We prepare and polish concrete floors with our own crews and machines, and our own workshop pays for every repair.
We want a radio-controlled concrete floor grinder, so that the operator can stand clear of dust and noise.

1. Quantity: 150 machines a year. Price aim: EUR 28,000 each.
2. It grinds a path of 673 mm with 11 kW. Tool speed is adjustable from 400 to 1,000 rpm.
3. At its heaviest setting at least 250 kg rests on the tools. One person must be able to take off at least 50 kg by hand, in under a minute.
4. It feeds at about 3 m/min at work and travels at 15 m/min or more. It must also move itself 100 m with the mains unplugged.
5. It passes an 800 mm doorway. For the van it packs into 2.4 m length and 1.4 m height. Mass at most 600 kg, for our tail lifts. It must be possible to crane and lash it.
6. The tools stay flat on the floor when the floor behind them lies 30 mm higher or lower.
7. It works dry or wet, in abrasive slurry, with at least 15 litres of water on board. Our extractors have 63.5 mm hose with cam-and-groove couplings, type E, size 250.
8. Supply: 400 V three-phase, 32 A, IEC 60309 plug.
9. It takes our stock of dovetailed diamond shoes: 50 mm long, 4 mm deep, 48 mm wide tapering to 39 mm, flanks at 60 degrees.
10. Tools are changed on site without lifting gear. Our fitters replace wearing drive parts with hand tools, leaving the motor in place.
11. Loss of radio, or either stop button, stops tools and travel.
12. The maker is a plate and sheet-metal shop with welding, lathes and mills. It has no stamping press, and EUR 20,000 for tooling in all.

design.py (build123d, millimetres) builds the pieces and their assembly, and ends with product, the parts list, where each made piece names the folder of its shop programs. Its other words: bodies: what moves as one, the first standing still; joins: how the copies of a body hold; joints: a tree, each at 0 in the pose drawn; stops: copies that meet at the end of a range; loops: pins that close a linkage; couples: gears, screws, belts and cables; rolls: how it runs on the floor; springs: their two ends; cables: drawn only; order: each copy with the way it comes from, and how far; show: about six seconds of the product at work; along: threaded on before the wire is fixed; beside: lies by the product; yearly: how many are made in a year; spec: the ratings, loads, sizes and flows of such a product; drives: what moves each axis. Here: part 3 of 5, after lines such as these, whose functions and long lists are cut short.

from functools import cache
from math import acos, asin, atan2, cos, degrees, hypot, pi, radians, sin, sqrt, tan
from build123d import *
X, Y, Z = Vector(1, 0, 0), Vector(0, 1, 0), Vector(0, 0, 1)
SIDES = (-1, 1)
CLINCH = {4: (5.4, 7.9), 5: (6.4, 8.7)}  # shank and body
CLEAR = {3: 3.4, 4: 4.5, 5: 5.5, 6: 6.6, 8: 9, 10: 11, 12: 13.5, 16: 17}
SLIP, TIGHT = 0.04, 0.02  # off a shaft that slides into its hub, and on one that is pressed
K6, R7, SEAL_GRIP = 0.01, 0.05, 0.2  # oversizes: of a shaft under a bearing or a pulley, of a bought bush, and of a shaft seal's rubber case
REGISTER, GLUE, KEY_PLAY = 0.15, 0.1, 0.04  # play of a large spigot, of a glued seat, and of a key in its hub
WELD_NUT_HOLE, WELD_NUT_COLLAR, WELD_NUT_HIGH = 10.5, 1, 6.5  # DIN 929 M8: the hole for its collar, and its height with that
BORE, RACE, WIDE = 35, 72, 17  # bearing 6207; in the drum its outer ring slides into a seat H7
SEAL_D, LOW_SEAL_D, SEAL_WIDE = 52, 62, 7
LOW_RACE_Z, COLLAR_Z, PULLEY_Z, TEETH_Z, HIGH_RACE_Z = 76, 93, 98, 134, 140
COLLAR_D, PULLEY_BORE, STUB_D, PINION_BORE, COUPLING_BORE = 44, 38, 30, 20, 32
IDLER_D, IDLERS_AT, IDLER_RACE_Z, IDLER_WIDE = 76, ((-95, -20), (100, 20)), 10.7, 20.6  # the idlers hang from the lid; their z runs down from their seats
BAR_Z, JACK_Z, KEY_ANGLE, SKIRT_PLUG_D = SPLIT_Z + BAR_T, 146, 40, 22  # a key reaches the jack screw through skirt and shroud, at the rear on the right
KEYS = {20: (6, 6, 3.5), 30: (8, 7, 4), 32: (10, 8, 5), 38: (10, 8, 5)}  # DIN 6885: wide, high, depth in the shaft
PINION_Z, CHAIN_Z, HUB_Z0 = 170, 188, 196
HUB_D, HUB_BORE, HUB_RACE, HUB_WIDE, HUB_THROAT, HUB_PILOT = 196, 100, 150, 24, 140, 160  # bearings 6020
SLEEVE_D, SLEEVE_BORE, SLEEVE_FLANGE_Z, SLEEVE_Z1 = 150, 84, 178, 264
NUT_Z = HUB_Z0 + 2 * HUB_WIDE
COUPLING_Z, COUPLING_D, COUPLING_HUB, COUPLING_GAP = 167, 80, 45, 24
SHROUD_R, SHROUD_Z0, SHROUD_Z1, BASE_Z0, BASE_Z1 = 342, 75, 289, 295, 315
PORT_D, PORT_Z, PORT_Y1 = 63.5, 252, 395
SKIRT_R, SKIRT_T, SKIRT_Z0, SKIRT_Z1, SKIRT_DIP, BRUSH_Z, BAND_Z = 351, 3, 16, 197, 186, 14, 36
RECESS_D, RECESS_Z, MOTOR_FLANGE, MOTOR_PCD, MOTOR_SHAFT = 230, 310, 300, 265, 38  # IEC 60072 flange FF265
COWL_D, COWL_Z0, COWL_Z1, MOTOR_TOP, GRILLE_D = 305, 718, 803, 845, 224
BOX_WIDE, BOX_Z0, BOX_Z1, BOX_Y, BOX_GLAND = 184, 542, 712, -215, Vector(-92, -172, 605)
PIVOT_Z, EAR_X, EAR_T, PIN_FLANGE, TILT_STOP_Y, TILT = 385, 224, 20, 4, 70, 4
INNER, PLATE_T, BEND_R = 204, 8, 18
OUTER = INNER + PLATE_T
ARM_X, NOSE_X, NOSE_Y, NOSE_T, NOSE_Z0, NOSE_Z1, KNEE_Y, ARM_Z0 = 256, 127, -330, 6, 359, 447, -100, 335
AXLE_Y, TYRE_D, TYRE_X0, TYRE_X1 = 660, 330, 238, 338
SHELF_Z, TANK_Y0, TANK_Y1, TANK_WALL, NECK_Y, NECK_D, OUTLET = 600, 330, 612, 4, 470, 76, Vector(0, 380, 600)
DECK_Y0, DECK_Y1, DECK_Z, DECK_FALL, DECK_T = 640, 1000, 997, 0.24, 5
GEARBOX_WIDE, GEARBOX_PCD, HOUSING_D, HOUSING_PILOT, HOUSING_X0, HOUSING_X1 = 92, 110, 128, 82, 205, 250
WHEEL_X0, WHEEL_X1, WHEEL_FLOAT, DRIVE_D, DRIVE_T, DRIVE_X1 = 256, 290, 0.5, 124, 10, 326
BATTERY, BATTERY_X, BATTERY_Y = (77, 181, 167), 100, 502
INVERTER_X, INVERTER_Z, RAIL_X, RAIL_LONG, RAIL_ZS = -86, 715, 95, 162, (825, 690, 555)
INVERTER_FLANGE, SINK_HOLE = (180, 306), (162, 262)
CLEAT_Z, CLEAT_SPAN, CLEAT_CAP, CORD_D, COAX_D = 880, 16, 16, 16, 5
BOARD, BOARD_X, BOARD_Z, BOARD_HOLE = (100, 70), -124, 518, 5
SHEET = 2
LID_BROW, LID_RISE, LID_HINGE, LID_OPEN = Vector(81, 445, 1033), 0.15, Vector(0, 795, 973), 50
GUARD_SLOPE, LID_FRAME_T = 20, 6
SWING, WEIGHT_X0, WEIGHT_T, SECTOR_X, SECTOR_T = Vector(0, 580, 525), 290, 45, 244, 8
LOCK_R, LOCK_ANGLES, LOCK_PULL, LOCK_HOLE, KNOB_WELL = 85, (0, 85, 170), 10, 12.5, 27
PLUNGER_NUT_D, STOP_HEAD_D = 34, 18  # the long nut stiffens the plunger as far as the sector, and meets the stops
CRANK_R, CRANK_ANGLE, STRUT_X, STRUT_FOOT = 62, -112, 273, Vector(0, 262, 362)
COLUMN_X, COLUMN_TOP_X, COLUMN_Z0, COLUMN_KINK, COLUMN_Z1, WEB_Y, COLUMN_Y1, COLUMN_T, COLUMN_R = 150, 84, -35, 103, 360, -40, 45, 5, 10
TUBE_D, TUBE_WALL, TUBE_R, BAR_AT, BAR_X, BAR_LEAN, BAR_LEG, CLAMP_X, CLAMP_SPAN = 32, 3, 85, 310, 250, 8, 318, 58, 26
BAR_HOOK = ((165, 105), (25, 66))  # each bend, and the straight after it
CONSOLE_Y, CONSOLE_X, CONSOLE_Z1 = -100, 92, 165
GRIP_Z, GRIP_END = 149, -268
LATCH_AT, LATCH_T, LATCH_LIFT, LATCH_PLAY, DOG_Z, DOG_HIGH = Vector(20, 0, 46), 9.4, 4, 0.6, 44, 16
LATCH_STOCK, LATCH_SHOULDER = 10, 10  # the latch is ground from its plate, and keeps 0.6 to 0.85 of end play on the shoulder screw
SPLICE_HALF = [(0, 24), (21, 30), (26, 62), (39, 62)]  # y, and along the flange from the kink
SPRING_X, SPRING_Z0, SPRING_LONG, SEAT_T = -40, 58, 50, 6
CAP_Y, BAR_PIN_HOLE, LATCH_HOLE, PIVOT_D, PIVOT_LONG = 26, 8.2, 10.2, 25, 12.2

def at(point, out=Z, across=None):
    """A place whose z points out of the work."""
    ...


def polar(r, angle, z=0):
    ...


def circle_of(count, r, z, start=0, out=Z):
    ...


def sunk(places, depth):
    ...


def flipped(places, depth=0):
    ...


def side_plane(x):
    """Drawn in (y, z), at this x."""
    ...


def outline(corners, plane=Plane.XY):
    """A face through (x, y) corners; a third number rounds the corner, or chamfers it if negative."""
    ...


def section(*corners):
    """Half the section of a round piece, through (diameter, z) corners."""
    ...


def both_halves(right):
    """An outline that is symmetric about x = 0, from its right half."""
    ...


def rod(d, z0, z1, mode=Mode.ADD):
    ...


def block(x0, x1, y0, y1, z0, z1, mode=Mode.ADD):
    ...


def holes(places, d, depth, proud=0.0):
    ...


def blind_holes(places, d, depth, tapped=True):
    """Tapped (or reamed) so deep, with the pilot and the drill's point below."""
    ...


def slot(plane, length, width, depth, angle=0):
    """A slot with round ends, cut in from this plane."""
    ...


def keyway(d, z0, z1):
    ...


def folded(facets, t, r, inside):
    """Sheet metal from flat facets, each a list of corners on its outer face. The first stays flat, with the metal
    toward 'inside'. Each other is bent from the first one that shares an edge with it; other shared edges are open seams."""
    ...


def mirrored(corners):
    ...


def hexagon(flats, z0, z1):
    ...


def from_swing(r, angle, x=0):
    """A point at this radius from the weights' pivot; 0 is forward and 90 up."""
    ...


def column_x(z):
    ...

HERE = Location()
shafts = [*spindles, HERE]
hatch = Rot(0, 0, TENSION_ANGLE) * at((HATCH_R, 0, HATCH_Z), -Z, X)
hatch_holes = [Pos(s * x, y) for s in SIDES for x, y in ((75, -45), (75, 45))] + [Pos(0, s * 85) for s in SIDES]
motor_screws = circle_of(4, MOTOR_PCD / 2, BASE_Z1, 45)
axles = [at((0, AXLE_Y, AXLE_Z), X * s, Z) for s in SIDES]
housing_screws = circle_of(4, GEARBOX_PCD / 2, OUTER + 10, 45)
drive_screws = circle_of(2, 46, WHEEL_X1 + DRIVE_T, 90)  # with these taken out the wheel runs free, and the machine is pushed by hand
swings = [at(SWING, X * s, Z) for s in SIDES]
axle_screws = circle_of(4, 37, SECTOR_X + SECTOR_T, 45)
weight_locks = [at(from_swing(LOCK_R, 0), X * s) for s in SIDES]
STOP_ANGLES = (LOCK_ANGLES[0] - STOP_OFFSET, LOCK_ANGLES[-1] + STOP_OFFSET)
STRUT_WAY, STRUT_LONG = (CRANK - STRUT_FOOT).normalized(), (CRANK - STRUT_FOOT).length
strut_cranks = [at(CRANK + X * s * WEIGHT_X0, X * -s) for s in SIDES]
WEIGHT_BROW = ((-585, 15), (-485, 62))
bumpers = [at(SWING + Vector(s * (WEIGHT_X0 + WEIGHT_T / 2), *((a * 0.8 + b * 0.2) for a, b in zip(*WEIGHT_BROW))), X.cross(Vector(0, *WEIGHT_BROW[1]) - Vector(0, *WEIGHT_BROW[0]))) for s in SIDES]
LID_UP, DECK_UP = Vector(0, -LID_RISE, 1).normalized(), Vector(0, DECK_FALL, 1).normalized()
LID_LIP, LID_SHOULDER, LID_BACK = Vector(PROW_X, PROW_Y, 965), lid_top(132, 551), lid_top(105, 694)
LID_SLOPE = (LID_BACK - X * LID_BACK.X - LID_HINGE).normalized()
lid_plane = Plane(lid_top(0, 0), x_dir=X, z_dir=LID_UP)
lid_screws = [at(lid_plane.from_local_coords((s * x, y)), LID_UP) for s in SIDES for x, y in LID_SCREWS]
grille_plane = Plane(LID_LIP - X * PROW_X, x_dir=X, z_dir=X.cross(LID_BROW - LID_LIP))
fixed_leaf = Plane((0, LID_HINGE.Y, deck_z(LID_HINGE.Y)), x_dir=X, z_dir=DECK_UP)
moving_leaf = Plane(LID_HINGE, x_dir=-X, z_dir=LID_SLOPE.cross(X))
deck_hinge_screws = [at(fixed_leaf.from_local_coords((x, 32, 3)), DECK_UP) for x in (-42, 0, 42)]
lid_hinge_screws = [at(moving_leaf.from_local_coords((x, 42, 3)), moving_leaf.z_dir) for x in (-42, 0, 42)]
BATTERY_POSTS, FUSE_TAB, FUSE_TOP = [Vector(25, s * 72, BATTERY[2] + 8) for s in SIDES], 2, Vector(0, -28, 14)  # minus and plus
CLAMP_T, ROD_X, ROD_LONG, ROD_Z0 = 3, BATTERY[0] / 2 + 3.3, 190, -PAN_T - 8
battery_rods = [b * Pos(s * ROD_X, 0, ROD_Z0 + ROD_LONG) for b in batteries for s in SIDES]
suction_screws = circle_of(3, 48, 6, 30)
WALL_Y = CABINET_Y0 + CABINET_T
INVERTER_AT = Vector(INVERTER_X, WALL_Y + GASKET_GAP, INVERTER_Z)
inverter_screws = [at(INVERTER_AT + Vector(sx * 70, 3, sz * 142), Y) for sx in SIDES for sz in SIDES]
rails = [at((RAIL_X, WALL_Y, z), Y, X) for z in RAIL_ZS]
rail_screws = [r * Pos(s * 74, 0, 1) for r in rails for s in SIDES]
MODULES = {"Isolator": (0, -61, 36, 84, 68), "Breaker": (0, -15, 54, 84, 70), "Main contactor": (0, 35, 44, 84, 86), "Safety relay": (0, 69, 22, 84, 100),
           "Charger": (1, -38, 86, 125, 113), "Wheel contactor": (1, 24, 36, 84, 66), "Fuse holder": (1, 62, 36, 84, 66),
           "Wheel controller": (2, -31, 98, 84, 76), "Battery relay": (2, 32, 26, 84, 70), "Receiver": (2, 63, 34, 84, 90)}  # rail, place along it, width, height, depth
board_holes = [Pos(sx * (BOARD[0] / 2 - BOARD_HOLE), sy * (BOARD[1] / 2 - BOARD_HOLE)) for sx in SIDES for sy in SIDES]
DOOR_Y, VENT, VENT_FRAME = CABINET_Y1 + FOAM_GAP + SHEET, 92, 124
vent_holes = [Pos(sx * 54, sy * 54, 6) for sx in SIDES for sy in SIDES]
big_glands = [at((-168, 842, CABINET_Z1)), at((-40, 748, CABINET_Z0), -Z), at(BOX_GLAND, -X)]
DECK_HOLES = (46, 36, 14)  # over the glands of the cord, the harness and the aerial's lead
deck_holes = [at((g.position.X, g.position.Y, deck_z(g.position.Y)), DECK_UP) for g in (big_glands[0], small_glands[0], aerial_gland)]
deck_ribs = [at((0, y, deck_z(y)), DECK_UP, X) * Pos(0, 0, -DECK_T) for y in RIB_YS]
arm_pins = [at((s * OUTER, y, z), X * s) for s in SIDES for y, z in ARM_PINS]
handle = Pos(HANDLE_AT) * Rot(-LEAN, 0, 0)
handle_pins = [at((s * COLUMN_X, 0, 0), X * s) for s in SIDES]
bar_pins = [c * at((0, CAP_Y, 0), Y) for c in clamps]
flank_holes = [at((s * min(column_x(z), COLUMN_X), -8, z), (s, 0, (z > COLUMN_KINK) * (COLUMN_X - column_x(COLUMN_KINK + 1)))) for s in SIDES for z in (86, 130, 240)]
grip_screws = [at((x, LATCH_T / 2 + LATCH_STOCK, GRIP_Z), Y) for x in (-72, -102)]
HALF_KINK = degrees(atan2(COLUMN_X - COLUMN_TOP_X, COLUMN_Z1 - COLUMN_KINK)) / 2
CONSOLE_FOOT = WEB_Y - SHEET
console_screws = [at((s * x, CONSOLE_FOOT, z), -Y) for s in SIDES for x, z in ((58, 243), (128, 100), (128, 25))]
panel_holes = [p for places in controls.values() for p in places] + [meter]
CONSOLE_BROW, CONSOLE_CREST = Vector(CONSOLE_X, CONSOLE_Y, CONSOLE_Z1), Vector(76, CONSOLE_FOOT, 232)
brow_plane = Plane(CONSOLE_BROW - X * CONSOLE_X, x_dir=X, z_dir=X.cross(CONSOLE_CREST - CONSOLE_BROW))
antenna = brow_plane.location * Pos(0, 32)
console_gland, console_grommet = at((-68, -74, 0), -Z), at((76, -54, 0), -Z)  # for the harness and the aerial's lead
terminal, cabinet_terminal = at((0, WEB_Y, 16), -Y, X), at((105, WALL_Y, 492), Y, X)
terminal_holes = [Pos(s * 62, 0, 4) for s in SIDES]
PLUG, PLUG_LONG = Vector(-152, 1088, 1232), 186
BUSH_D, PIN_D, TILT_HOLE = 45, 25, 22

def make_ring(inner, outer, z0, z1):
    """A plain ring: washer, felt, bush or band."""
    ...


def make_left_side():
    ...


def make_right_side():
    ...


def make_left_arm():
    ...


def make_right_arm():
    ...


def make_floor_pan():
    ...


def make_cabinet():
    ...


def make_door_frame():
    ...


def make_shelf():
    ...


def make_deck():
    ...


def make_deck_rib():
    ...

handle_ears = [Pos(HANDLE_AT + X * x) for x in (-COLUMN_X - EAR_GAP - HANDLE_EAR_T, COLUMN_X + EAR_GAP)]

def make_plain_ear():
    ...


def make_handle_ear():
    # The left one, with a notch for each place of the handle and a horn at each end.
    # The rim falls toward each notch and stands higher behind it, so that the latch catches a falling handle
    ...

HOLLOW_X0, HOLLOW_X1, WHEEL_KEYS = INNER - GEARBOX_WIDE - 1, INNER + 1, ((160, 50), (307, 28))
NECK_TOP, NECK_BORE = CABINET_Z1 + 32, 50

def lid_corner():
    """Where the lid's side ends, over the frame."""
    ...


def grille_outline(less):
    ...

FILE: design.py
def make_lid():
    corner, heel = lid_corner(), LID_HINGE + LID_SLOPE * 16 + X * 110
    top = [LID_BROW, LID_SHOULDER, LID_BACK]
    right = [[LID_BROW, LID_SHOULDER, corner, LID_LIP], [LID_SHOULDER, LID_BACK, corner], [LID_BACK, corner, heel]]
    front, rear = [LID_BROW, LID_LIP], [LID_BACK, heel]
    whole = lambda half: [*half, *mirrored(reversed(half))]
    with BuildPart() as p:
        add(folded([whole(top), *right, *map(mirrored, right), whole(front), whole(rear)], SHEET, 3, inside=(0, NECK_Y, 0)))
        extrude(grille_outline(10), 3, both=True, mode=Mode.SUBTRACT)
        holes(lid_screws, CLEAR[5], SHEET)
        holes(lid_hinge_screws, CLEAR[5], 6)
    return p.part


def make_lid_grille():
    with BuildPart() as p:
        extrude(grille_outline(0), 1, dir=grille_plane.z_dir)
        spots = [Pos((k + row % 2 / 2) * 10, 26 + row * 9) for row in range(12) for k in range(-6, 7)]
        holes([s * Pos(0, 0, 1) for s in (grille_plane.location * s for s in spots) if grille_outline(9).is_inside(s.position)], 5, 1)
    return p.part


def make_lid_frame():
    # Stiffens the lid.
    plane = lid_plane.offset(-SHEET)
    with BuildPart() as p:
        extrude(outline(both_halves([(78, 470, 8), (108, 560, 30), (105, 680, 8)]), plane), LID_FRAME_T, dir=-LID_UP)
        extrude(outline(both_halves([(52, 494, 10), (52, 570, 30), (68, 650, 10)]), plane), LID_FRAME_T, dir=-LID_UP, mode=Mode.SUBTRACT)
        holes(lid_screws, 5, SHEET + LID_FRAME_T)
    return p.part


# ---------------------------------------------------------------- weights

WEIGHT_OUTLINE = [(70, -62, 40), (88, 30, 40), (40, 88, 30), (-70, 88, 60), (-165, 42, 60), (-235, 42, 30), (-275, 62, 20), (*WEIGHT_BROW[1], 20), (*WEIGHT_BROW[0], 12),
                  (-598, -120, 20), (-548, -182, 15), (-385, -182, 30), (-290, -100, 40), (-225, -50, 60), (-140, -50, 80), (-50, -86, 50), (25, -86, 40)]
SWING_D, SWING_BORE, WELL_D, WELL_DEEP = 35, 40, 50, 20.4


def weight_blank(side):
    face = Plane(SWING + X * side * (WEIGHT_X0 + WEIGHT_T), x_dir=Y, z_dir=X)
    with BuildPart() as p:
        extrude(outline(WEIGHT_OUTLINE, face), WEIGHT_T, dir=X * -side)
        extrude(outline([(-566, -108, 20), (-510, -108, 20), (-504, -14, 20), (-560, -14, 20)], face), WEIGHT_T, dir=X * -side, mode=Mode.SUBTRACT)  # hand hole
    return p.part


def make_weight(side):
    k, outside = SIDES.index(side), WEIGHT_X0 + WEIGHT_T
    with BuildPart() as p:
        add(weight_blank(side))
        holes([swings[k] * Pos(0, 0, outside)], SWING_BORE, WEIGHT_T)
        floor = outside - WELL_DEEP
        revolve(weight_locks[k] * section((0, outside), (WELL_D, outside), (WELL_D, floor), (0, floor - 0.3 * WELL_D)), Axis(weight_locks[k].position, X), mode=Mode.SUBTRACT)
        holes([weight_locks[k] * Pos(0, 0, outside)], 20, WEIGHT_T)  # M20 x 1.5
        holes([strut_cranks[k]], 10, WEIGHT_T)
        blind_holes([bumpers[k]], 8, 14)
    return p.part


def make_left_weight():
    return make_weight(-1)


def make_right_weight():
    return make_weight(1)


SWING_END = WEIGHT_X0 + WEIGHT_T + 1


def make_weight_axle():
    with BuildPart() as p:
        revolve(section((0, OUTER), (92, OUTER, -1), (92, SECTOR_X, -1), (50, SECTOR_X), (50, WEIGHT_X0 - 2, -1), (SWING_D - 0.06, WEIGHT_X0 - 2), (SWING_D - 0.06, SWING_END, -1), (0, SWING_END)), Axis.Z)
        holes(axle_screws, CLEAR[10], SECTOR_X + SECTOR_T - OUTER)
        blind_holes([Pos(0, 0, SWING_END)], 10, 20)
    return p.part


def make_sector():
    spot = lambda angle: tuple(from_swing(LOCK_R, angle) - SWING)[1:]
    with BuildPart() as p:
        with BuildSketch(side_plane(0)):
            add(outline([(-108, -42, 12), (-45, -56, 30), (45, -56, 30), (108, -36, 12), (108, 50, 30), (40, 114, 30), (-50, 114, 30), (-108, 45, 30)]))
            Circle(25.25, mode=Mode.SUBTRACT)
            with Locations(*map(spot, LOCK_ANGLES)):
                Circle(LOCK_HOLE / 2, mode=Mode.SUBTRACT)
            with Locations(*map(spot, STOP_ANGLES)):
                Circle(6, mode=Mode.SUBTRACT)
            with Locations(*[(s.position.X, s.position.Y) for s in axle_screws]):
                Circle(CLEAR[10] / 2, mode=Mode.SUBTRACT)
        extrude(amount=SECTOR_T)
    return p.part


def make_plunger_nut():
    x0 = SECTOR_X + SECTOR_T + 1
    with BuildPart() as p:
        revolve(section((20, x0), (PLUNGER_NUT_D, x0, -1), (PLUNGER_NUT_D, WEIGHT_X0, -0.5), (20, WEIGHT_X0)), Axis.Z)  # thread M20 x 1.5
        with Locations(at((PLUNGER_NUT_D / 2, 0, WEIGHT_X0 - 10), X)):
            add(Solid.revolve(section((0, 0), (5, 0), (5, -3.5), (0, -5)), 360, Axis.Z), mode=Mode.SUBTRACT)  # for a hook spanner
    return p.part


def make_axle_cap():
    with BuildPart() as p:
        with BuildSketch():
            Circle(27)
            Circle(CLEAR[10] / 2, mode=Mode.SUBTRACT)
        extrude(amount=4)
    return p.part

# ---------------------------------------------------------------- handle

def make_column():
    # The flanges are bent up in two lengths, which meet at the kink. Each seam is butt-welded on a splice, and ground flush
    stations = [(COLUMN_X, WEB_Y, COLUMN_Z0), (COLUMN_X, WEB_Y, COLUMN_KINK), (COLUMN_TOP_X, WEB_Y, COLUMN_Z1)]
    slope = lambda y, z: (column_x(z), y, z)
    lower = [*stations[:2], (COLUMN_X, COLUMN_Y1, COLUMN_KINK), (COLUMN_X, COLUMN_Y1, -12), (COLUMN_X, 22, COLUMN_Z0)]
    notch = lambda z0, z1, y: [slope(COLUMN_Y1, z1), slope(y, z1), slope(y, z0), slope(COLUMN_Y1, z0)]
    upper = [*stations[1:], slope(25, COLUMN_Z1), *notch(BAR_AT - 19, BAR_AT + 19, -18), slope(COLUMN_Y1, COLUMN_KINK)]
    left_flank = Plane((-column_x(GRIP_Z), 0, GRIP_Z), x_dir=Y, z_dir=(COLUMN_Z1 - COLUMN_KINK, 0, COLUMN_TOP_X - COLUMN_X))
    half, slot_top = (LATCH_T + LATCH_PLAY) / 2, DOG_Z + DOG_HIGH + (LATCH_AT.X + COLUMN_X) * tan(radians(LATCH_LIFT)) + 0.3
    with BuildPart() as p:
        add(folded([[*stations, *mirrored(reversed(stations))], lower, upper, mirrored(lower), mirrored(upper)], COLUMN_T, COLUMN_R, inside=(0, 0, 0)))
        holes(handle_pins, 16.5, COLUMN_T)
        block(-COLUMN_X, COLUMN_T - COLUMN_X, -half, half, DOG_Z - 1, slot_top, Mode.SUBTRACT)
        extrude(outline([(3, -11, 1), (17, -11, 1), (17, 25, 1), (3, 25, 1)], left_flank), COLUMN_T + 1, both=True, mode=Mode.SUBTRACT)  # for the latch's bar
        for s in SIDES:
            slot(Plane((s * CLAMP_X, WEB_Y, BAR_AT), x_dir=Z, z_dir=-Y), 2 * CLAMP_SPAN + 22, CLEAR[8], COLUMN_T)
        holes([at((0, WEB_Y, 282), -Y)], 12, COLUMN_T)
        holes(flank_holes, 6, COLUMN_T)
        holes(console_screws, 5, 8)
        holes([terminal * h for h in terminal_holes], 4, 10)
    return p.part


def make_column_splice():
    # Lies inside a flange, across its seam, and is welded all round: it backs the butt weld, and carries the handle's moment even without it.
    leg = lambda way: Plane((0, 0, 0), x_dir=X, z_dir=(0, way * sin(radians(HALF_KINK)), cos(radians(HALF_KINK))))
    corners = [(SPLICE_HALF[0][0], 0), *SPLICE_HALF, (SPLICE_HALF[-1][0], 0)]
    with BuildPart() as p:
        add(folded([[leg(s).from_local_coords((x, s * y)) for x, y in corners] for s in SIDES], COLUMN_T, COLUMN_R, inside=(0, 0, -COLUMN_X)))
    return p.part


def make_console():
    foot = CONSOLE_FOOT
    front = [(CONSOLE_X, CONSOLE_Y, 0), CONSOLE_BROW]
    hem = [(118, foot, 0), (118, foot, 128)]
    right = [[*front, *reversed(hem)], [*hem, (140, foot, 118), (140, foot, 0)]]
    wing = [CONSOLE_BROW, CONSOLE_CREST, hem[1]]
    whole = lambda half: [*half, *mirrored(reversed(half))]
    brow, lip = whole([CONSOLE_BROW, CONSOLE_CREST]), whole([CONSOLE_CREST, (70, foot, 254)])
    chin = whole([front[0], (CONSOLE_X - 4, CONSOLE_Y + 5, 0), (CONSOLE_X + 18, WEB_Y - 4, 0)])
    with BuildPart() as p:
        add(folded([whole(front), brow, lip, chin, wing, mirrored(wing), *right, *map(mirrored, right)], SHEET, SHEET, inside=(0, 0, 0)))
        holes(panel_holes, 22.5, 5)
        holes([antenna], 22.5, SHEET)
        for s in SIDES:
            extrude(outline([(s * 48, 22, 3), (s * 70, 62, 3), (s * 40, 62, 3)], brow_plane), 3, both=True, mode=Mode.SUBTRACT)
        holes(console_screws, CLEAR[5], SHEET)
        holes([console_gland], 16.5, SHEET)
        holes([console_grommet], 12, SHEET)
    return p.part


def make_panel():
    with BuildPart() as p:
        extrude(outline(both_halves([(83, 12, 3), (83, 128, 10), (70, 158, 5)]), Plane.XZ.offset(-CONSOLE_Y)), SHEET, dir=-Y)
        holes(panel_holes, 22.5, SHEET)
    return p.part


def bar_path():
    """The right half of the handlebar's centre line, from the middle."""
    point, way = Vector(0, 0, BAR_AT), X
    up, rear = Vector(0, sin(radians(BAR_LEAN)), cos(radians(BAR_LEAN))), Vector(0, cos(radians(BAR_LEAN)), -sin(radians(BAR_LEAN)))
    edges = [Edge.make_line(point, point + way * (BAR_X - TUBE_R))]
    for (angle, feed), toward in zip(((90, BAR_LEG), *BAR_HOOK), (up, rear, None)):
        point, toward = edges[-1] @ 1, toward or way.cross(X)
        spot = lambda a: point + way * TUBE_R * sin(radians(a)) + toward * TUBE_R * (1 - cos(radians(a)))
        edges.append(Edge.make_three_point_arc(point, spot(angle / 2), spot(angle)))
        way = edges[-1] % 1
        edges.append(Edge.make_line(edges[-1] @ 1, edges[-1] @ 1 + way * feed))
    return edges


def make_handlebar():
    with BuildPart() as p:
        for edge in bar_path():
            with BuildSketch(Plane(edge @ 0, z_dir=edge % 0)):
                Circle(TUBE_D / 2)
                Circle(TUBE_D / 2 - TUBE_WALL, mode=Mode.SUBTRACT)
            if edge.geom_type == GeomType.LINE:
                extrude(amount=edge.length)
            else:
                revolve(axis=Axis(edge.arc_center, (edge % 0).cross(edge % 0.1)), revolution_arc=degrees(edge.length / TUBE_R))
        mirror(about=Plane.YZ)
        holes(bar_pins, BAR_PIN_HOLE, 2 * CAP_Y)
    return p.part


def make_bar_clamp(y0, y1, hole, pin_hole):
    with BuildPart() as p:
        with BuildSketch(side_plane(-10)):
            with Locations(((y0 + y1) / 2, 0)):
                RectangleRounded(y1 - y0, 2 * CLAMP_SPAN + 22, 2)
            Circle(TUBE_D / 2, mode=Mode.SUBTRACT)
        extrude(amount=20)
        holes([at((0, y0, s * CLAMP_SPAN), -Y) for s in SIDES], hole, y1 - y0)
        holes([at((0, y0, 0), -Y)], pin_hole, y1 - y0)
    return p.part


def make_bar_saddle():
    return make_bar_clamp(WEB_Y + COLUMN_T, -0.5, CLEAR[8], BAR_PIN_HOLE)


def make_bar_cap():
    return make_bar_clamp(0.5, CAP_Y, 8, 8 - TIGHT)


def make_latch(thick=LATCH_T):
    # A lever in the column, whose dog lies in a notch of the left ear.
    tongue = [(SPRING_X + 5, SPRING_Z0), (SPRING_X + 5, SPRING_Z0 + 14, 2), (SPRING_X - 5, SPRING_Z0 + 14, 2), (SPRING_X - 5, SPRING_Z0)]
    corners = [(LATCH_AT.X + 16, 32, 12), (LATCH_AT.X + 16, 60, 12), (SPRING_X + 30, SPRING_Z0), *tongue, (-92, SPRING_Z0, 10), (-92, GRIP_Z - 10, 6),
               (-61, GRIP_Z - 10, 5), (-61, GRIP_Z + 10, 5), (-113, GRIP_Z + 10, 5), (-113, DOG_Z + DOG_HIGH, 6), (-168, DOG_Z + DOG_HIGH, 2), (-168, DOG_Z, 2), (-125, DOG_Z), (-100, 32)]
    with BuildPart() as p:
        extrude(outline(corners, Plane.XZ), thick / 2, both=True)
        holes([at(LATCH_AT + Y * thick / 2, Y)], LATCH_HOLE, thick)
        holes(grip_screws, 6, 2 * LATCH_STOCK)
    return p.part


def make_latch_bar():
    with BuildPart() as p:
        extrude(outline([(x, GRIP_Z + z, 3) for x, z in ((-61, -8), (-61, 8), (GRIP_END, 8), (GRIP_END, -8))], Plane.XZ.offset(-LATCH_T / 2)), LATCH_STOCK, dir=Y)
        holes(grip_screws, CLEAR[6], LATCH_STOCK)
    return p.part


POST_LONG = -WEB_Y - COLUMN_T - LATCH_SHOULDER / 2


def make_latch_post():
    with BuildPart() as p:
        revolve(section((0, -POST_LONG), (22, -POST_LONG), (22, 0, -0.5), (0, 0)), Axis.Z)
        blind_holes([HERE], 8, 17)
    return p.part


def make_spring_seat():
    with BuildPart() as p:
        extrude(outline(both_halves([(20, WEB_Y + COLUMN_T), (14, 14, 8)])), SEAT_T, dir=Z)
        holes([Pos(0, 0, SEAT_T)], 6, SEAT_T)
    return p.part


def make_latch_spring():
    return make_ring(16, 20, 0, SPRING_LONG)


def make_logic_board():
    with BuildPart() as p:
        with BuildSketch():
            RectangleRounded(*BOARD, 2)
            with Locations(*board_holes):
                Circle(1.6, mode=Mode.SUBTRACT)
        extrude(amount=1.6)
    return p.part


# ---------------------------------------------------------------- bought parts

def key_socket(flats, top, depth):
    extrude(outline([tuple(polar(flats / sqrt(3), 60 * k))[:2] for k in range(6)], Plane.XY.offset(top - depth)), depth, dir=Z, mode=Mode.SUBTRACT)


KEY_FLATS = {3: 2.5, 4: 3, 5: 4, 6: 5, 8: 6, 10: 8, 12: 10}
NUT_FLATS = {3: 5.5, 5: 8, 6: 10, 8: 13, 10: 16, 12: 18, 16: 24}


@cache
def make_screw(standard, d, length):
    with BuildPart() as p:
        revolve(section((0, -length), (d, -length, -0.5), (d, 0), (0, 0)), Axis.Z)
        if standard == "ISO4762":
            revolve(section((0, 0), (NUT_FLATS.get(d, 7) if d != 5 else 8.5, 0), (NUT_FLATS.get(d, 7) if d != 5 else 8.5, d, -d / 10), (0, d)), Axis.Z)
            key_socket(KEY_FLATS[d], d, 0.55 * d)
        elif standard == "ISO7380":
            head, high = d * (1.9 if d < 6 else 1.75), 0.55 * d
            revolve(section((0, 0), (head, 0), (head, 0.15 * high), (0.8 * head, 0.7 * high), (0.42 * head, high), (0, high)), Axis.Z)
            key_socket(0.6 * d, high, 0.6 * high)
        elif standard == "ISO10642":
            revolve(section((0, 0), (2.24 * d, 0), (d, -0.62 * d), (0, -0.62 * d)), Axis.Z)
            key_socket(0.6 * d, 0, 0.4 * d)
        elif standard == "ISO4026":
            key_socket(d / 2, 0, 0.4 * d)
        elif standard == "ISO4017":
            hexagon(NUT_FLATS[d], 0, {6: 4, 8: 5.3, 12: 7.5, 16: 10}[d])
    return p.part


def make_shoulder_screw(length, d=10):
    """ISO 7379; its origin is the foot of the shoulder."""
    (size, reach, head, high), top = {10: (8, 13, 16, 7), 12: (10, 16, 18, 9)}[d], length + 0.2
    with BuildPart() as p:
        revolve(section((0, -reach), (size, -reach, -0.6), (size, 0), (d - 0.05, 0), (d - 0.05, top), (head, top), (head, top + high, -0.8), (0, top + high)), Axis.Z)
        key_socket(d / 2, top + high, high / 2)
    return p.part


def make_nut(d, flats, high):
    with BuildPart() as p:
        hexagon(flats, 0, high)
        rod(d, 0, high, Mode.SUBTRACT)
    return p.part


def make_weld_nut():
    with BuildPart() as p:
        hexagon(14, 0, WELD_NUT_HIGH - WELD_NUT_COLLAR)
        rod(WELD_NUT_HOLE - 0.1, -WELD_NUT_COLLAR, 0)
        rod(8, -WELD_NUT_COLLAR, WELD_NUT_HIGH, Mode.SUBTRACT)
    return p.part


def make_nylon_nut(d):
    high, top = {5: (4.7, 6.2), 6: (5.2, 7), 10: (8.4, 11.4), 16: (14.8, 19.6)}[d]
    with BuildPart() as p:
        hexagon(NUT_FLATS[d], 0, high)
        revolve(section((d, high), (0.94 * NUT_FLATS[d], high), (0.8 * NUT_FLATS[d], top), (d, top)), Axis.Z)
        rod(d, 0, high, Mode.SUBTRACT)
    return p.part


def make_clinch_nut(d):
    shank, body = CLINCH[d]
    with BuildPart() as p:
        revolve(section((d, -0.9), (shank, -0.9), (shank, 0), (body, 0), (body, 2), (d, 2)), Axis.Z)
    return p.part


def make_grommet(hole, bore, wall):
    groove = hole + 0.5  # squeezed by the hole
    with BuildPart() as p:
        revolve(section((bore, 3), (hole + 6, 3, 1), (hole + 6, 0), (groove, 0), (groove, -wall), (hole + 2, -wall), (hole - 1, -wall - 3), (bore, -wall - 3)), Axis.Z)
    return p.part


def make_skirt_plug():
    with BuildPart() as p:
        add(make_grommet(SKIRT_PLUG_D, 16, SKIRT_T))
        rod(16, 0, 3)
    return p.part


def make_lock_nut():
    with BuildPart() as p:
        revolve(section((HUB_BORE, 0), (118, 0), (130, 3), (130, SLEEVE_Z1 - NUT_Z), (HUB_BORE, SLEEVE_Z1 - NUT_Z)), Axis.Z)
        with PolarLocations(0, 4):
            block(61, 66, -5, 5, 0, SLEEVE_Z1 - NUT_Z, Mode.SUBTRACT)
    return p.part


def make_circlip(inner, outer, t):
    with BuildPart() as p:
        rod(outer, -t, 0)
        rod(inner, -t, 0, Mode.SUBTRACT)
        block(0, outer, -3, 3, -t, 0, Mode.SUBTRACT)
    return p.part


def make_dowel(length):
    with BuildPart() as p:
        revolve(section((0, 0), (8, 0, -0.8), (8, length, -0.8), (0, length)), Axis.Z)
    return p.part


def make_key(d, length):
    """As it lies in a shaft along z."""
    wide, high, deep = KEYS[d]
    with BuildPart() as p:
        with BuildSketch(Plane((0, 0, 0), x_dir=Z, z_dir=X)):
            SlotOverall(length, wide)
        extrude(amount=high)
    return p.part


def key_at(d, z):
    return Pos(d / 2 - KEYS[d][2], 0, z)


def raceway(land, wide):
    return [(land, wide / 2 - 3.5), (land - 4, wide / 2, 5), (land, wide / 2 + 3.5)]


def make_inner_ring(bore, land, wide):
    with BuildPart() as p:
        revolve(section((bore, 0, -0.8), (land, 0), *raceway(land, wide), (land, wide), (bore, wide, -0.8)), Axis.Z)
    return p.part


def make_outer_ring(land, shoulder, race, wide):
    with BuildPart() as p:
        revolve(section((land + 0.1, 0.8), (shoulder, 0.8), (shoulder, 0), (race, 0, -0.8), (race, wide, -0.8), (shoulder, wide), (shoulder, wide - 0.8), (land + 0.1, wide - 0.8),
                        *reversed(raceway(land + 0.1, wide))), Axis.Z)
    return p.part


def make_lip_seal(shaft, seat):
    """Its back stands on z = 0, and its lip points up."""
    case, lip = seat + SEAL_GRIP, shaft - 0.6
    with BuildPart() as p:
        revolve(section((shaft + 2, 0), (case, 0), (case, SEAL_WIDE), (seat - 4, SEAL_WIDE), (seat - 4, 2), (shaft + 5, 2), (shaft + 5, 6), (shaft + 1, 6), (lip, 4.5)), Axis.Z)
    return p.part


def jaws(start, z0, z1, mode=Mode.ADD):
    for k in range(4):
        revolve(Rot(0, 0, start + 90 * k) * section((46, z0), (COUPLING_D, z0), (COUPLING_D, z1), (46, z1)), Axis.Z, 24, mode=mode)


def make_coupling_hub(upper):
    low, high = COUPLING_Z + COUPLING_HUB, COUPLING_Z + COUPLING_HUB + COUPLING_GAP
    z0, bore = (high, MOTOR_SHAFT) if upper else (COUPLING_Z, COUPLING_BORE)
    with BuildPart() as p:
        rod(COUPLING_D, z0, z0 + COUPLING_HUB)
        rod(bore, z0, z0 + COUPLING_HUB, Mode.SUBTRACT)
        keyway(bore, z0, z0 + COUPLING_HUB)
        jaws(*((45, low + 3, high) if upper else (0, low, high - 3)))
    return p.part


def make_spider():
    z0, z1 = COUPLING_Z + COUPLING_HUB, COUPLING_Z + COUPLING_HUB + COUPLING_GAP
    with BuildPart() as p:
        rod(COUPLING_D - 1, z0, z1)
        rod(MOTOR_SHAFT + 1, z0, z1, Mode.SUBTRACT)
        for start in (0, 45):
            jaws(start, z0, z1, Mode.SUBTRACT)
    return p.part


FLANGE_TOP, FAN_Z, CORE_D = BASE_Z1 + 14, 745, 130


def make_motor():
    with BuildPart() as p:
        revolve(section((45.1, FLANGE_TOP - 4), (216, FLANGE_TOP - 4), (216, BASE_Z1 - 4), (RECESS_D - REGISTER, BASE_Z1 - 4), (RECESS_D - REGISTER, BASE_Z1), (MOTOR_FLANGE, BASE_Z1), (MOTOR_FLANGE, FLANGE_TOP, -2),
                        (222, FLANGE_TOP, 4), (222, 362), (238, 372), (238, FAN_Z - 8), (45.1, FAN_Z - 8), (45.1, 700), (CORE_D + 1, 700), (CORE_D + 1, 380), (45.1, 380)), Axis.Z)
        for s in SIDES:
            with Locations(*[Pos(0, k * 15) for k in range(-4, 5)]):
                block(*sorted((s * 95, s * 146)), -2, 2, 380, COWL_Z0)
            with Locations(*[Pos(k * 15, 0) for k in range(-5, 6)]):
                block(-2, 2, *sorted((s * 88, s * 146)), 380, COWL_Z0)
            block(*sorted((s * 100, s * 150)), -74, -64, 440, COWL_Z0)
            block(*sorted((s * 138, s * 150)), -70, 20, 500, 690)
        with PolarLocations(0, 4, 45):
            block(115, COWL_D / 2 - 2, -12, 12, COWL_Z0, FAN_Z - 8)
        extrude(outline(both_halves([(BOX_WIDE / 2, BOX_Z0, 12), (BOX_WIDE / 2, BOX_Z1, 12)]), Plane.XZ.offset(148)), -BOX_Y - 148 - 14, dir=-Y)
        block(-60, 60, -150, -100, BOX_Z0 + 20, BOX_Z1 - 10)
        holes(big_glands[2:], 25, 12)
        holes(sunk(motor_screws, -14), 14.5, 14)
    return p.part


def make_terminal_lid():
    corners = [at((sx * (BOX_WIDE / 2 - 13), BOX_Y, z), -Y) for sx in SIDES for z in (BOX_Z0 + 13, BOX_Z1 - 13)]
    with BuildPart() as p:
        extrude(outline(both_halves([(BOX_WIDE / 2, BOX_Z0, 12), (BOX_WIDE / 2, BOX_Z1, 12)]), Plane.XZ.offset(-BOX_Y)), 14, dir=Y)
        chamfer(p.faces().sort_by(Axis.Y)[0].edges(), 7)
        holes(corners, 20, 9)
        with Locations(*sunk(corners, 9)):
            rod(11, 0, 5)
    return p.part


def make_cowl():
    with BuildPart() as p:
        revolve(section((COWL_D - 3, COWL_Z0), (COWL_D, COWL_Z0), (COWL_D, COWL_Z1, 12), (GRILLE_D, MOTOR_TOP), (GRILLE_D - 10, MOTOR_TOP), (GRILLE_D - 10, MOTOR_TOP - 1.5),
                        (GRILLE_D - 1, MOTOR_TOP - 1.5), (COWL_D - 3, COWL_Z1 - 0.6, 10.5)), Axis.Z)
        with Locations(*[at(polar(COWL_D / 2 - 0.5, a, COWL_Z0 + 12), polar(1, a)) for a in range(0, 360, 90)]):
            rod(9, 0, 3)
        with BuildSketch(Plane((0, 3 - COWL_D / 2, COWL_Z0 + 39), x_dir=X, z_dir=-Y)):
            SlotOverall(40, 8)
        extrude(amount=4.5)  # an embossed bead
    return p.part


def make_fan_grille():
    with BuildPart() as p:
        with BuildSketch(Plane.XY.offset(MOTOR_TOP - 1.5)):
            Circle(GRILLE_D / 2 - 5)
            with Locations(*[(i * 12, j * 12) for i in range(-8, 9) for j in range(-8, 9) if hypot(i, j) < 8.2]):
                Rectangle(8, 8, mode=Mode.SUBTRACT)
        extrude(amount=1.5)
    return p.part


def make_rotor():
    end = BASE_Z1 - 80
    with BuildPart() as p:
        revolve(section((0, end + 1), (MOTOR_SHAFT + TIGHT, end + 1, -1), (MOTOR_SHAFT + TIGHT, BASE_Z1), (45, BASE_Z1), (45, 430), (CORE_D, 430), (CORE_D, 650), (45, 650),
                        (45, FAN_Z), (230, FAN_Z), (230, FAN_Z + 3), (60, FAN_Z + 8), (60, FAN_Z + 50), (0, FAN_Z + 50)), Axis.Z)
        with PolarLocations(0, 7):
            block(25, 114, -1.5, 1.5, FAN_Z + 1, FAN_Z + 50)
        with Locations(key_at(MOTOR_SHAFT, end + 40)):
            add(make_key(MOTOR_SHAFT, 70))
    return p.part


def make_gland(thread, cable):
    flats = {16: 20, 25: 30}[thread]
    with BuildPart() as p:
        rod(thread, -8, 0)
        hexagon(flats, 0, 5)
        revolve(section((0, 5), (flats, 5), (flats, flats + 2, 5), (0, flats + 2)), Axis.Z)
        hexagon(flats, 9, flats - 6)
        rod(cable + 0.5, -8, flats + 2, Mode.SUBTRACT)
    return p.part


def make_cleat(reach, hole):
    """One half, from the cord's axis as far as x = reach. The ribs that bite into the sheath are left out"""
    with BuildPart() as p:
        extrude(outline(both_halves([(CLEAT_SPAN + 9, -9, 3), (CLEAT_SPAN + 9, 9, 3)]), side_plane(0)), reach, dir=X)
        rod(CORD_D, -9, 9, Mode.SUBTRACT)
        holes([at((0, s * CLEAT_SPAN, 0), X) for s in SIDES], hole, abs(reach), abs(reach))
    return p.part


def make_nipple():
    with BuildPart() as p:
        rod(10, -7, 28)
        hexagon(14, 0, 6)
        rod(6, -7, 28, Mode.SUBTRACT)
    return p.part


def make_pivot_bush():
    with BuildPart() as p:
        revolve(section((PIN_D, EAR_X - 3), (33, EAR_X - 3), (BUSH_D + R7, EAR_X), (BUSH_D + R7, EAR_X + EAR_T), (33, EAR_X + EAR_T + 3), (PIN_D, EAR_X + EAR_T + 3)), Axis.Z)
    return p.part


def make_flanged_bush(x0, x1):
    """For a hub from x0 to x1; the flange lies before x0."""
    with BuildPart() as p:
        revolve(section((SWING_D, x0 - 2), (50, x0 - 2), (50, x0), (SWING_BORE + R7, x0), (SWING_BORE + R7, x1, -0.5), (SWING_D, x1)), Axis.Z)
    return p.part


WELL_X = WEIGHT_X0 + WEIGHT_T - KNOB_WELL


def make_plunger_body():
    with BuildPart() as p:
        rod(20, SECTOR_X + SECTOR_T + 1, WELL_X)
        hexagon(24, WELL_X, WELL_X + 8)
        rod(12, SECTOR_X, WELL_X + 8, Mode.SUBTRACT)
    return p.part


def make_plunger_pin():
    face = WELL_X + KNOB_WELL
    with BuildPart() as p:
        revolve(section((0, SECTOR_X), (11.9, SECTOR_X, -1), (11.9, WELL_X + 8), (20, WELL_X + 8), (20, face), (33, face + 3), (33, face + 10, 3), (0, face + 10)), Axis.Z)
    return p.part


STRUT_TUBE = 215


def strut_eye(z, x0):
    add(Solid.make_cylinder(10.5, 24.4, Plane((x0, 0, z), z_dir=X)))
    holes([at((x0, 0, z), -X)], 12, 25)


def make_strut_tube():
    with BuildPart() as p:
        revolve(section((0, 7), (10, 7), (10, 20), (28, 24), (28, STRUT_TUBE, -2), (10.1, STRUT_TUBE), (10.1, 30), (0, 30)), Axis.Z)
        strut_eye(0, ARM_X - STRUT_X + 0.4)
    return p.part


def make_strut_rod():
    with BuildPart() as p:
        rod(10, 110, STRUT_LONG - 7)
        strut_eye(STRUT_LONG, WEIGHT_X0 - STRUT_X - 24.8)
    return p.part


def make_bumper():
    with BuildPart() as p:
        revolve(section((0, -10), (8, -10), (8, 0), (32, 0), (28, 18, 5), (0, 18)), Axis.Z)
    return p.part


def make_knob():
    with BuildPart() as p:
        revolve(section((0, -6), (6, -6), (6, 0), (12, 0), (20, 6, 4), (20, 18, 7), (0, 18)), Axis.Z)
    return p.part


WORM_WHEEL_D, WORM_WHEEL_WIDE = 80, 16  # its teeth are left out


def make_gearmotor():
    half = GEARBOX_WIDE / 2
    with BuildPart() as p:
        extrude(outline([(-62, -62, 25), (80, -62, 12), (80, 62, 6), (-62, 62, 25)], side_plane(-half)), GEARBOX_WIDE, dir=X)
        with Locations((0, 50)):
            add(Solid.revolve(section((0, 60), (60, 60), (60, 70), (88, 70), (88, 80), (84, 80), (84, 200), (72, 204), (72, 244, 6), (0, 244)), 360, Axis.Z))
            block(-20, 20, -62, -30, 150, 195)
        holes([at((half, 0, 0), X)], 45.1, GEARBOX_WIDE)
        holes([at((WORM_WHEEL_WIDE / 2 + 0.05, 0, 0), X)], WORM_WHEEL_D + 0.1, WORM_WHEEL_WIDE + 0.1)
        holes([at((0, 0, 0), X * s, Z) * Pos(h.position.X, h.position.Y, half) for s in SIDES for h in housing_screws], 8, 16)
    return p.part


def make_gearmotor_output():
    x0, x1 = (INNER - GEARBOX_WIDE / 2 + s * WORM_WHEEL_WIDE / 2 for s in SIDES)
    with BuildPart() as p:
        revolve(section((STUB_D, HOLLOW_X0), (45, HOLLOW_X0), (45, x0), (WORM_WHEEL_D, x0), (WORM_WHEEL_D, x1), (45, x1), (45, HOLLOW_X1), (STUB_D, HOLLOW_X1)), Axis.Z)
        keyway(STUB_D, HOLLOW_X0, HOLLOW_X1)
    return p.part


WHEEL_RIM_D, WHEEL_BOSS = 250, 16


def make_wheel():
    boss, web = WHEEL_X1 - WHEEL_BOSS, WHEEL_X1 - 9
    with BuildPart() as p:
        revolve(section((SWING_BORE, WHEEL_X0 + 2, -0.5), (62, WHEEL_X0 + 2), (66, boss, 5), (DRIVE_D - 4, boss, 3), (DRIVE_D, web), (WHEEL_RIM_D - 16, web, 8), (WHEEL_RIM_D - 12, TYRE_X0),
                        (WHEEL_RIM_D, TYRE_X0), (WHEEL_RIM_D, TYRE_X1), (WHEEL_RIM_D - 12, TYRE_X1), (WHEEL_RIM_D - 16, WHEEL_X1, 8), (SWING_BORE, WHEEL_X1)), Axis.Z)
        holes(circle_of(5, 87, WHEEL_X1), 36, WHEEL_BOSS)
        holes(sunk(drive_screws, DRIVE_T), 12, WHEEL_BOSS)
    return p.part


def make_tyre():
    with BuildPart() as p:
        revolve(section((WHEEL_RIM_D, TYRE_X0), (TYRE_D, TYRE_X0 + 3, 12), (TYRE_D, TYRE_X1 - 3, 12), (WHEEL_RIM_D, TYRE_X1)), Axis.Z)
        for start, z in ((0, TYRE_X0), (10, TYRE_X1 - 36)):
            with PolarLocations(0, 18, start):
                block(TYRE_D / 2 - 6, TYRE_D / 2 + 1, -3, 3, z, z + 36, Mode.SUBTRACT)
    return p.part


def make_battery():
    wide, long, high = BATTERY
    with BuildPart() as p:
        extrude(outline(both_halves([(wide / 2, -long / 2, 4), (wide / 2, long / 2, 4)])), high, dir=Z)
        fillet(p.faces().sort_by(Axis.Z)[-1].edges(), 3)
        with Locations(*[post - Z * 8 for post in BATTERY_POSTS]):
            rod(14, 0, 8)
        holes([Pos(post) for post in BATTERY_POSTS], 5, 10)
    return p.part


def make_battery_fuse():
    # Its copper tab is screwed to the post. The fuse stands beside that, on a stud that is insulated from the tab and takes the cable's lug
    with BuildPart() as p:
        extrude(outline(both_halves([(8, FUSE_TOP.Y, 1), (8, 8, 5)])), FUSE_TAB, dir=Z)
        rod(CLEAR[5], 0, FUSE_TAB, Mode.SUBTRACT)
        with BuildSketch(), Locations((0, FUSE_TOP.Y)):
            RectangleRounded(22, 22, 3)
        extrude(amount=FUSE_TOP.Z)
        with Locations(FUSE_TOP):
            rod(14, 0, 8)
    return p.part


def make_suction_adapter():
    # Cam-and-groove adapter, type E, size 250, with a shank for 63.5 mm hose
    with BuildPart() as p:
        revolve(section((54, -60), (PORT_D, -60, -1.5), (PORT_D, 0), (112, 0), (112, 6), (75.8, 6), (75.8, 26), (64, 38, 9), (75.8, 50), (75.8, 62, -2), (54, 62)), Axis.Z)
        holes(suction_screws, CLEAR[5], 6)
    return p.part


def make_inverter():
    with BuildPart() as p:
        Box(INVERTER_FLANGE[0], 3, INVERTER_FLANGE[1], align=(Align.CENTER, Align.MIN, Align.CENTER))
        block(-80, 80, 3, 132, -130, 130)
        block(-38, 38, 132, 138, 20, 110)
        block(-80, 80, -10, 0, -128, 128)
        with GridLocations(13, 0, 13, 1):
            block(-1.5, 1.5, -60, -10, -128, 128)
        holes([Pos(-INVERTER_AT) * s for s in inverter_screws], CLEAR[6], 3)
    return p.part


def make_rail():
    # Top-hat rail, EN 60715, 35 x 7.5
    with BuildPart() as p:
        extrude(outline(both_halves([(13.5, 0), (13.5, 6.5), (17.5, 6.5), (17.5, 7.5), (12.5, 7.5), (12.5, 1)]), side_plane(0)), RAIL_LONG / 2, both=True)
        holes([rails[0].inverse() * s for s in rail_screws[:2]], CLEAR[5], 1)
    return p.part


def make_module(name):
    _, _, wide, high, deep = MODULES[name]
    with BuildPart() as p:
        foot = [(17.5, 7.5), (17.5, 6.5), (16.7, 6.5), (16.7, 5.5), (18.5, 2), (high / 2, 2)]
        extrude(outline(both_halves([*foot, (high / 2, deep - 18), (23, deep - 18), (23, deep)]), side_plane(0)), wide / 2, both=True)
        block(-wide / 2 + 4, wide / 2 - 4, -6, 6, deep, deep + 5)
        if name == "Isolator":
            block(-3, 3, -3, 3, deep, DOOR_Y - WALL_Y - 9)
    return p.part


def make_board_spacer():
    with BuildPart() as p:
        hexagon(5.5, -12, 0)
        rod(3, -18, -12)
        holes([HERE], 3, 7)
    return p.part


def make_control(kind):
    """For a panel hole of 22.5 mm (IEC 60947-5-1), with a thread M22 x 1."""
    with BuildPart() as p:
        rod(22, -16, 0)
        rod(19, -32 if kind != "antenna" else -18, -16)
        if kind == "meter":
            block(-25, 25, -15, 15, 0, 6)
            block(-19, 19, -7, 7, 4.5, 6, Mode.SUBTRACT)
        else:
            revolve(section((0, 0), (29, 0), (29, 5, -1.5), (0, 5)), Axis.Z)
        if kind == "button":
            revolve(section((0, 5), (21, 5), (21, 11, 2), (0, 11)), Axis.Z)
        elif kind == "mushroom":
            revolve(section((0, 5), (20, 5), (20, 18), (38, 18), (38, 30, 7), (0, 30)), Axis.Z)
        elif kind == "knob":
            revolve(section((0, 5), (30, 5), (26, 22, 2), (0, 22)), Axis.Z)
        elif kind == "antenna":
            revolve(section((0, 5), (22, 5), (14, 42, 5), (0, 42)), Axis.Z)
        elif kind == "main":
            revolve(section((0, 5), (60, 5), (56, 11), (0, 11)), Axis.Z)
            block(-7, 7, -26, 26, 11, 32)
            block(-3.1, 3.1, -3.1, 3.1, -32, -7, Mode.SUBTRACT)
        elif kind in ("selector", "key"):
            rod(22, 5, 10)
            with Locations(Rot(0, 0, 40)):
                block(*((-3.5, 3.5) if kind == "selector" else (-1.2, 1.2)), -11, 11, 10, 24)
    return p.part


def make_vent(fan):
    # Its filter mat is left out
    with BuildPart() as p:
        with BuildSketch():
            RectangleRounded(VENT_FRAME, VENT_FRAME, 6)
            with GridLocations(0, 11, 1, 7):
                Rectangle(VENT - 8, 8, mode=Mode.SUBTRACT)
        extrude(amount=6)
        block(0.5 - VENT / 2, VENT / 2 - 0.5, 0.5 - VENT / 2, VENT / 2 - 0.5, -30 if fan else -10, 0)
        rod(VENT - 5, -30, 0, Mode.SUBTRACT)
        if fan:
            rod(32, -28, -8)
            with Locations(*[Rot(0, 0, 72 * k) * Pos(0, 0, -18) * Rot(55, 0, 0) for k in range(5)]):
                block(12, VENT / 2 - 2, -9, 9, -0.7, 0.7)
        holes(vent_holes, CLEAR[4], 6)
    return p.part


def make_terminal_strip():
    with BuildPart() as p:
        block(-68, 68, -6, 6, 0, 4)
        block(-55, 55, -6, 6, 4, 16)
        holes(terminal_holes, CLEAR[4], 4)
    return p.part


def make_grip():
    with BuildPart() as p:
        revolve(section((0, 0), (30, 0), (30, 4), (25, 7), (26, 111, 6), (0, 111)), Axis.Z)
        block(-7.7, 7.7, 0.2 - LATCH_STOCK / 2, LATCH_STOCK / 2 - 0.2, 0, 104, Mode.SUBTRACT)
    return p.part

def make_tube_plug():
    shank = TUBE_D - 2 * TUBE_WALL + 0.8
    with BuildPart() as p:
        revolve(section((0, -14), (shank, -14, -1), (shank, 0), (TUBE_D, 0), (TUBE_D, 6, 4), (0, 6)), Axis.Z)
    return p.part


LAMP_HEAD = Pos(0, 0, 58) * Rot(42, 0, 0)


def make_lamp_magnet():
    with BuildPart() as p:
        revolve(section((0, 0), (56, 0), (56, 9, 3), (0, 9)), Axis.Z)
        rod(6, 9, 15)
    return p.part


def make_lamp():
    with BuildPart() as p:
        block(-53, 53, -12, 12, 9, 15)
        rod(6, 9, 15, Mode.SUBTRACT)
        for s in SIDES:
            block(*sorted((s * 48, s * 53)), -12, 12, 9, 68)
        with Locations(LAMP_HEAD):
            add(Solid.extrude(outline(both_halves([(49, -38, 12), (49, 38, 12)]), Plane.XY.offset(-4)), Z * 22))
        with Locations(*[LAMP_HEAD * Pos(k * 11, 0) for k in range(-3, 4)]):
            block(-2, 2, -30, 30, -24, -4)
    return p.part


def make_lens():
    with BuildPart() as p:
        extrude(outline(both_halves([(42, -31, 8), (42, 31, 8)]), Plane.XY.offset(18)), 2, dir=Z)
    return p.part


def make_hinge_leaf(moving):
    """Around the hinge's axis, in the product's frame."""
    axis = Plane(LID_HINGE, z_dir=X).location
    with BuildPart() as p:
        if moving:
            with Locations(axis):
                rod(14, -29.7, 29.7)
            with Locations(moving_leaf):
                block(-29.7, 29.7, 0, 20, 0, 3)
                block(-60, 60, 14, 54, 0, 3)
            with Locations(axis):
                rod(6, -30, 30, Mode.SUBTRACT)
            holes(lid_hinge_screws, CLEAR[5], 3)
        else:
            with Locations(axis):
                rod(6, -60, 60)
                for s in SIDES:
                    rod(14, *sorted((s * 30, s * 60)))
            with Locations(fixed_leaf):
                block(-60, 60, -12, 44, 0, 3)
                for s in SIDES:
                    block(*sorted((s * 30, s * 60)), -9, 3, 3, 12)
            with Locations(Pos(LID_HINGE) * Rot(-LID_OPEN, 0, 0) * Pos(-LID_HINGE) * moving_leaf.location):
                for s in SIDES:
                    block(*sorted((s * 32, s * 58)), -2, 26, 3, 7)  # its stop
            holes(deck_hinge_screws, CLEAR[5], 3)
    return p.part


def make_tank_cap():
    with BuildPart() as p:
        revolve(section((0, -10), (NECK_BORE + 1.5, -10, -2), (NECK_BORE + 1.5, 0), (72, 0), (72, 12, 4), (0, 12)), Axis.Z)
        rod(2, -10, 12, Mode.SUBTRACT)
    return p.part


cock = at((0, -13, -30), -Y, X)


def make_water_valve():
    with BuildPart() as p:
        barb = [(8, 12), (13, 12), (16.4, 7.2), (14.6, 7.2)]
        revolve(section(*barb, (14.6, -3), (26, -3), (26, -50), (10.5, -50), (10.5, -72), (8, -72)), Axis.Z)
        holes([cock], 14.06, 22)
    return p.part


def make_valve_lever():
    with BuildPart() as p:
        with Locations(cock):
            rod(14, -21.95, 8)
            block(-8, 50, -8, 8, 6, 10)
        rod(8, -40, -20, Mode.SUBTRACT)
    return p.part


def make_water_tap():
    with BuildPart() as p:
        revolve(section((8, 14), (16, 14), (16, -4), (24, -4), (24, -34), (28, -34), (28, -66, 3), (10.5, -66), (10.5, -84), (8, -84)), Axis.Z)
    return p.part


def make_plug():
    with BuildPart() as p:
        revolve(section((0, 0), (44, 0, 6), (46, -28), (0, -28)), Axis.Z)
    return p.part


def make_plug_body():
    with BuildPart() as p:
        revolve(section((0, -28), (52, -28, 3), (56, -92), (64, -92), (64, -104), (58, -104), (52, -160), (40, -PLUG_LONG, 4), (0, -PLUG_LONG)), Axis.Z)
    return p.part


def make_transmitter():
    with BuildPart() as p:
        extrude(outline(both_halves([(125, -75, 30), (135, 75, 25)])), 95, dir=Z)
        fillet(p.faces().sort_by(Axis.Z)[-1].edges(), 10)
        extrude(outline([(40, 90), (72, 90), (92, 172, 5), (74, 177, 5)], side_plane(-62)), 124, dir=X)
        with Locations((-72, -10, 95), (72, -10, 95)):
            add(Solid.revolve(section((0, 0), (50, 0), (14, 24), (14, 40), (22, 44), (22, 60, 5), (0, 60)), 360, Axis.Z))
        with Locations(*[(x, -48, 95) for x in (-45, -16, 16, 45)]):
            rod(14, 0, 16)
        for s in SIDES:
            block(*sorted((s * 112, s * 128)), 44, 60, 85, 190)
        block(-128, 128, 44, 60, 186, 202)
    return p.part


def make_transmitter_stop():
    with BuildPart() as p:
        revolve(section((0, 95), (20, 95), (20, 112), (36, 112), (36, 126, 6), (0, 126)), Axis.Z)
    return p.part


# ---------------------------------------------------------------- assembly

def copies(piece, places):
    return [p * piece for p in places]


def on(bases, places):
    return [b * p for b in bases for p in places]


def lifted(places, z):
    return on(places, [Pos(0, 0, z)])


def under(places, z):
    return on(places, [at((0, 0, z), -Z, X)])


shaft_races = lifted(shafts, LOW_RACE_Z) + lifted(shafts, HIGH_RACE_Z)
hub_races = [Pos(0, 0, HUB_Z0 + k * HUB_WIDE) for k in (0, 1)]
wheel_races = on(axles, [Pos(0, 0, OUTER + k * WIDE) for k in (0, 1)])
hatch_screws = on([hatch], hatch_holes)
axle_nuts = flipped(on(swings, axle_screws), SECTOR_X + SECTOR_T - INNER)
IDLER_TOP = IDLER_RACE_Z + IDLER_WIDE
wheel_ends = lifted(axles, DRIVE_X1)
bar_ends = [at((s * BAR_X, *tuple(bar_path()[-1] @ 1)[1:]), bar_path()[-1] % 1) for s in SIDES]
latch_pivot = at(LATCH_AT - Y * LATCH_SHOULDER / 2, Y)
SEAT_Z = SPRING_Z0 + SPRING_LONG
rod_seats = sunk(battery_rods, ROD_Z0 + ROD_LONG)
terminals = [handle * terminal, cabinet_terminal]
ring_nuts = flipped(panel_holes, 2 * SHEET) + flipped([antenna], SHEET)

if __name__ == "__main__":
    assembly = Compound(children=[
        HERE * make_left_side(),  # Left side-1
        HERE * make_right_side(),  # Right side-1
        HERE * make_left_arm(),  # Left arm-1
        HERE * make_right_arm(),  # Right arm-1
        *copies(make_dowel(16), sunk(arm_pins, PLATE_T)),  # Arm pin
        HERE * make_floor_pan(),  # Floor pan-1
        HERE * make_cabinet(),  # Cabinet-1
        HERE * make_door_frame(),  # Door frame-1
        HERE * make_shelf(),  # Shelf-1
        HERE * make_deck(),  # Deck-1
        *copies(make_deck_rib(), deck_ribs),  # Deck rib
        handle_ears[0] * make_handle_ear(),  # Handle ear-1
        handle_ears[1] * make_plain_ear(),  # Plain ear-1
        deck_holes[0] * make_grommet(DECK_HOLES[0], 36, DECK_T),  # Cord grommet-1
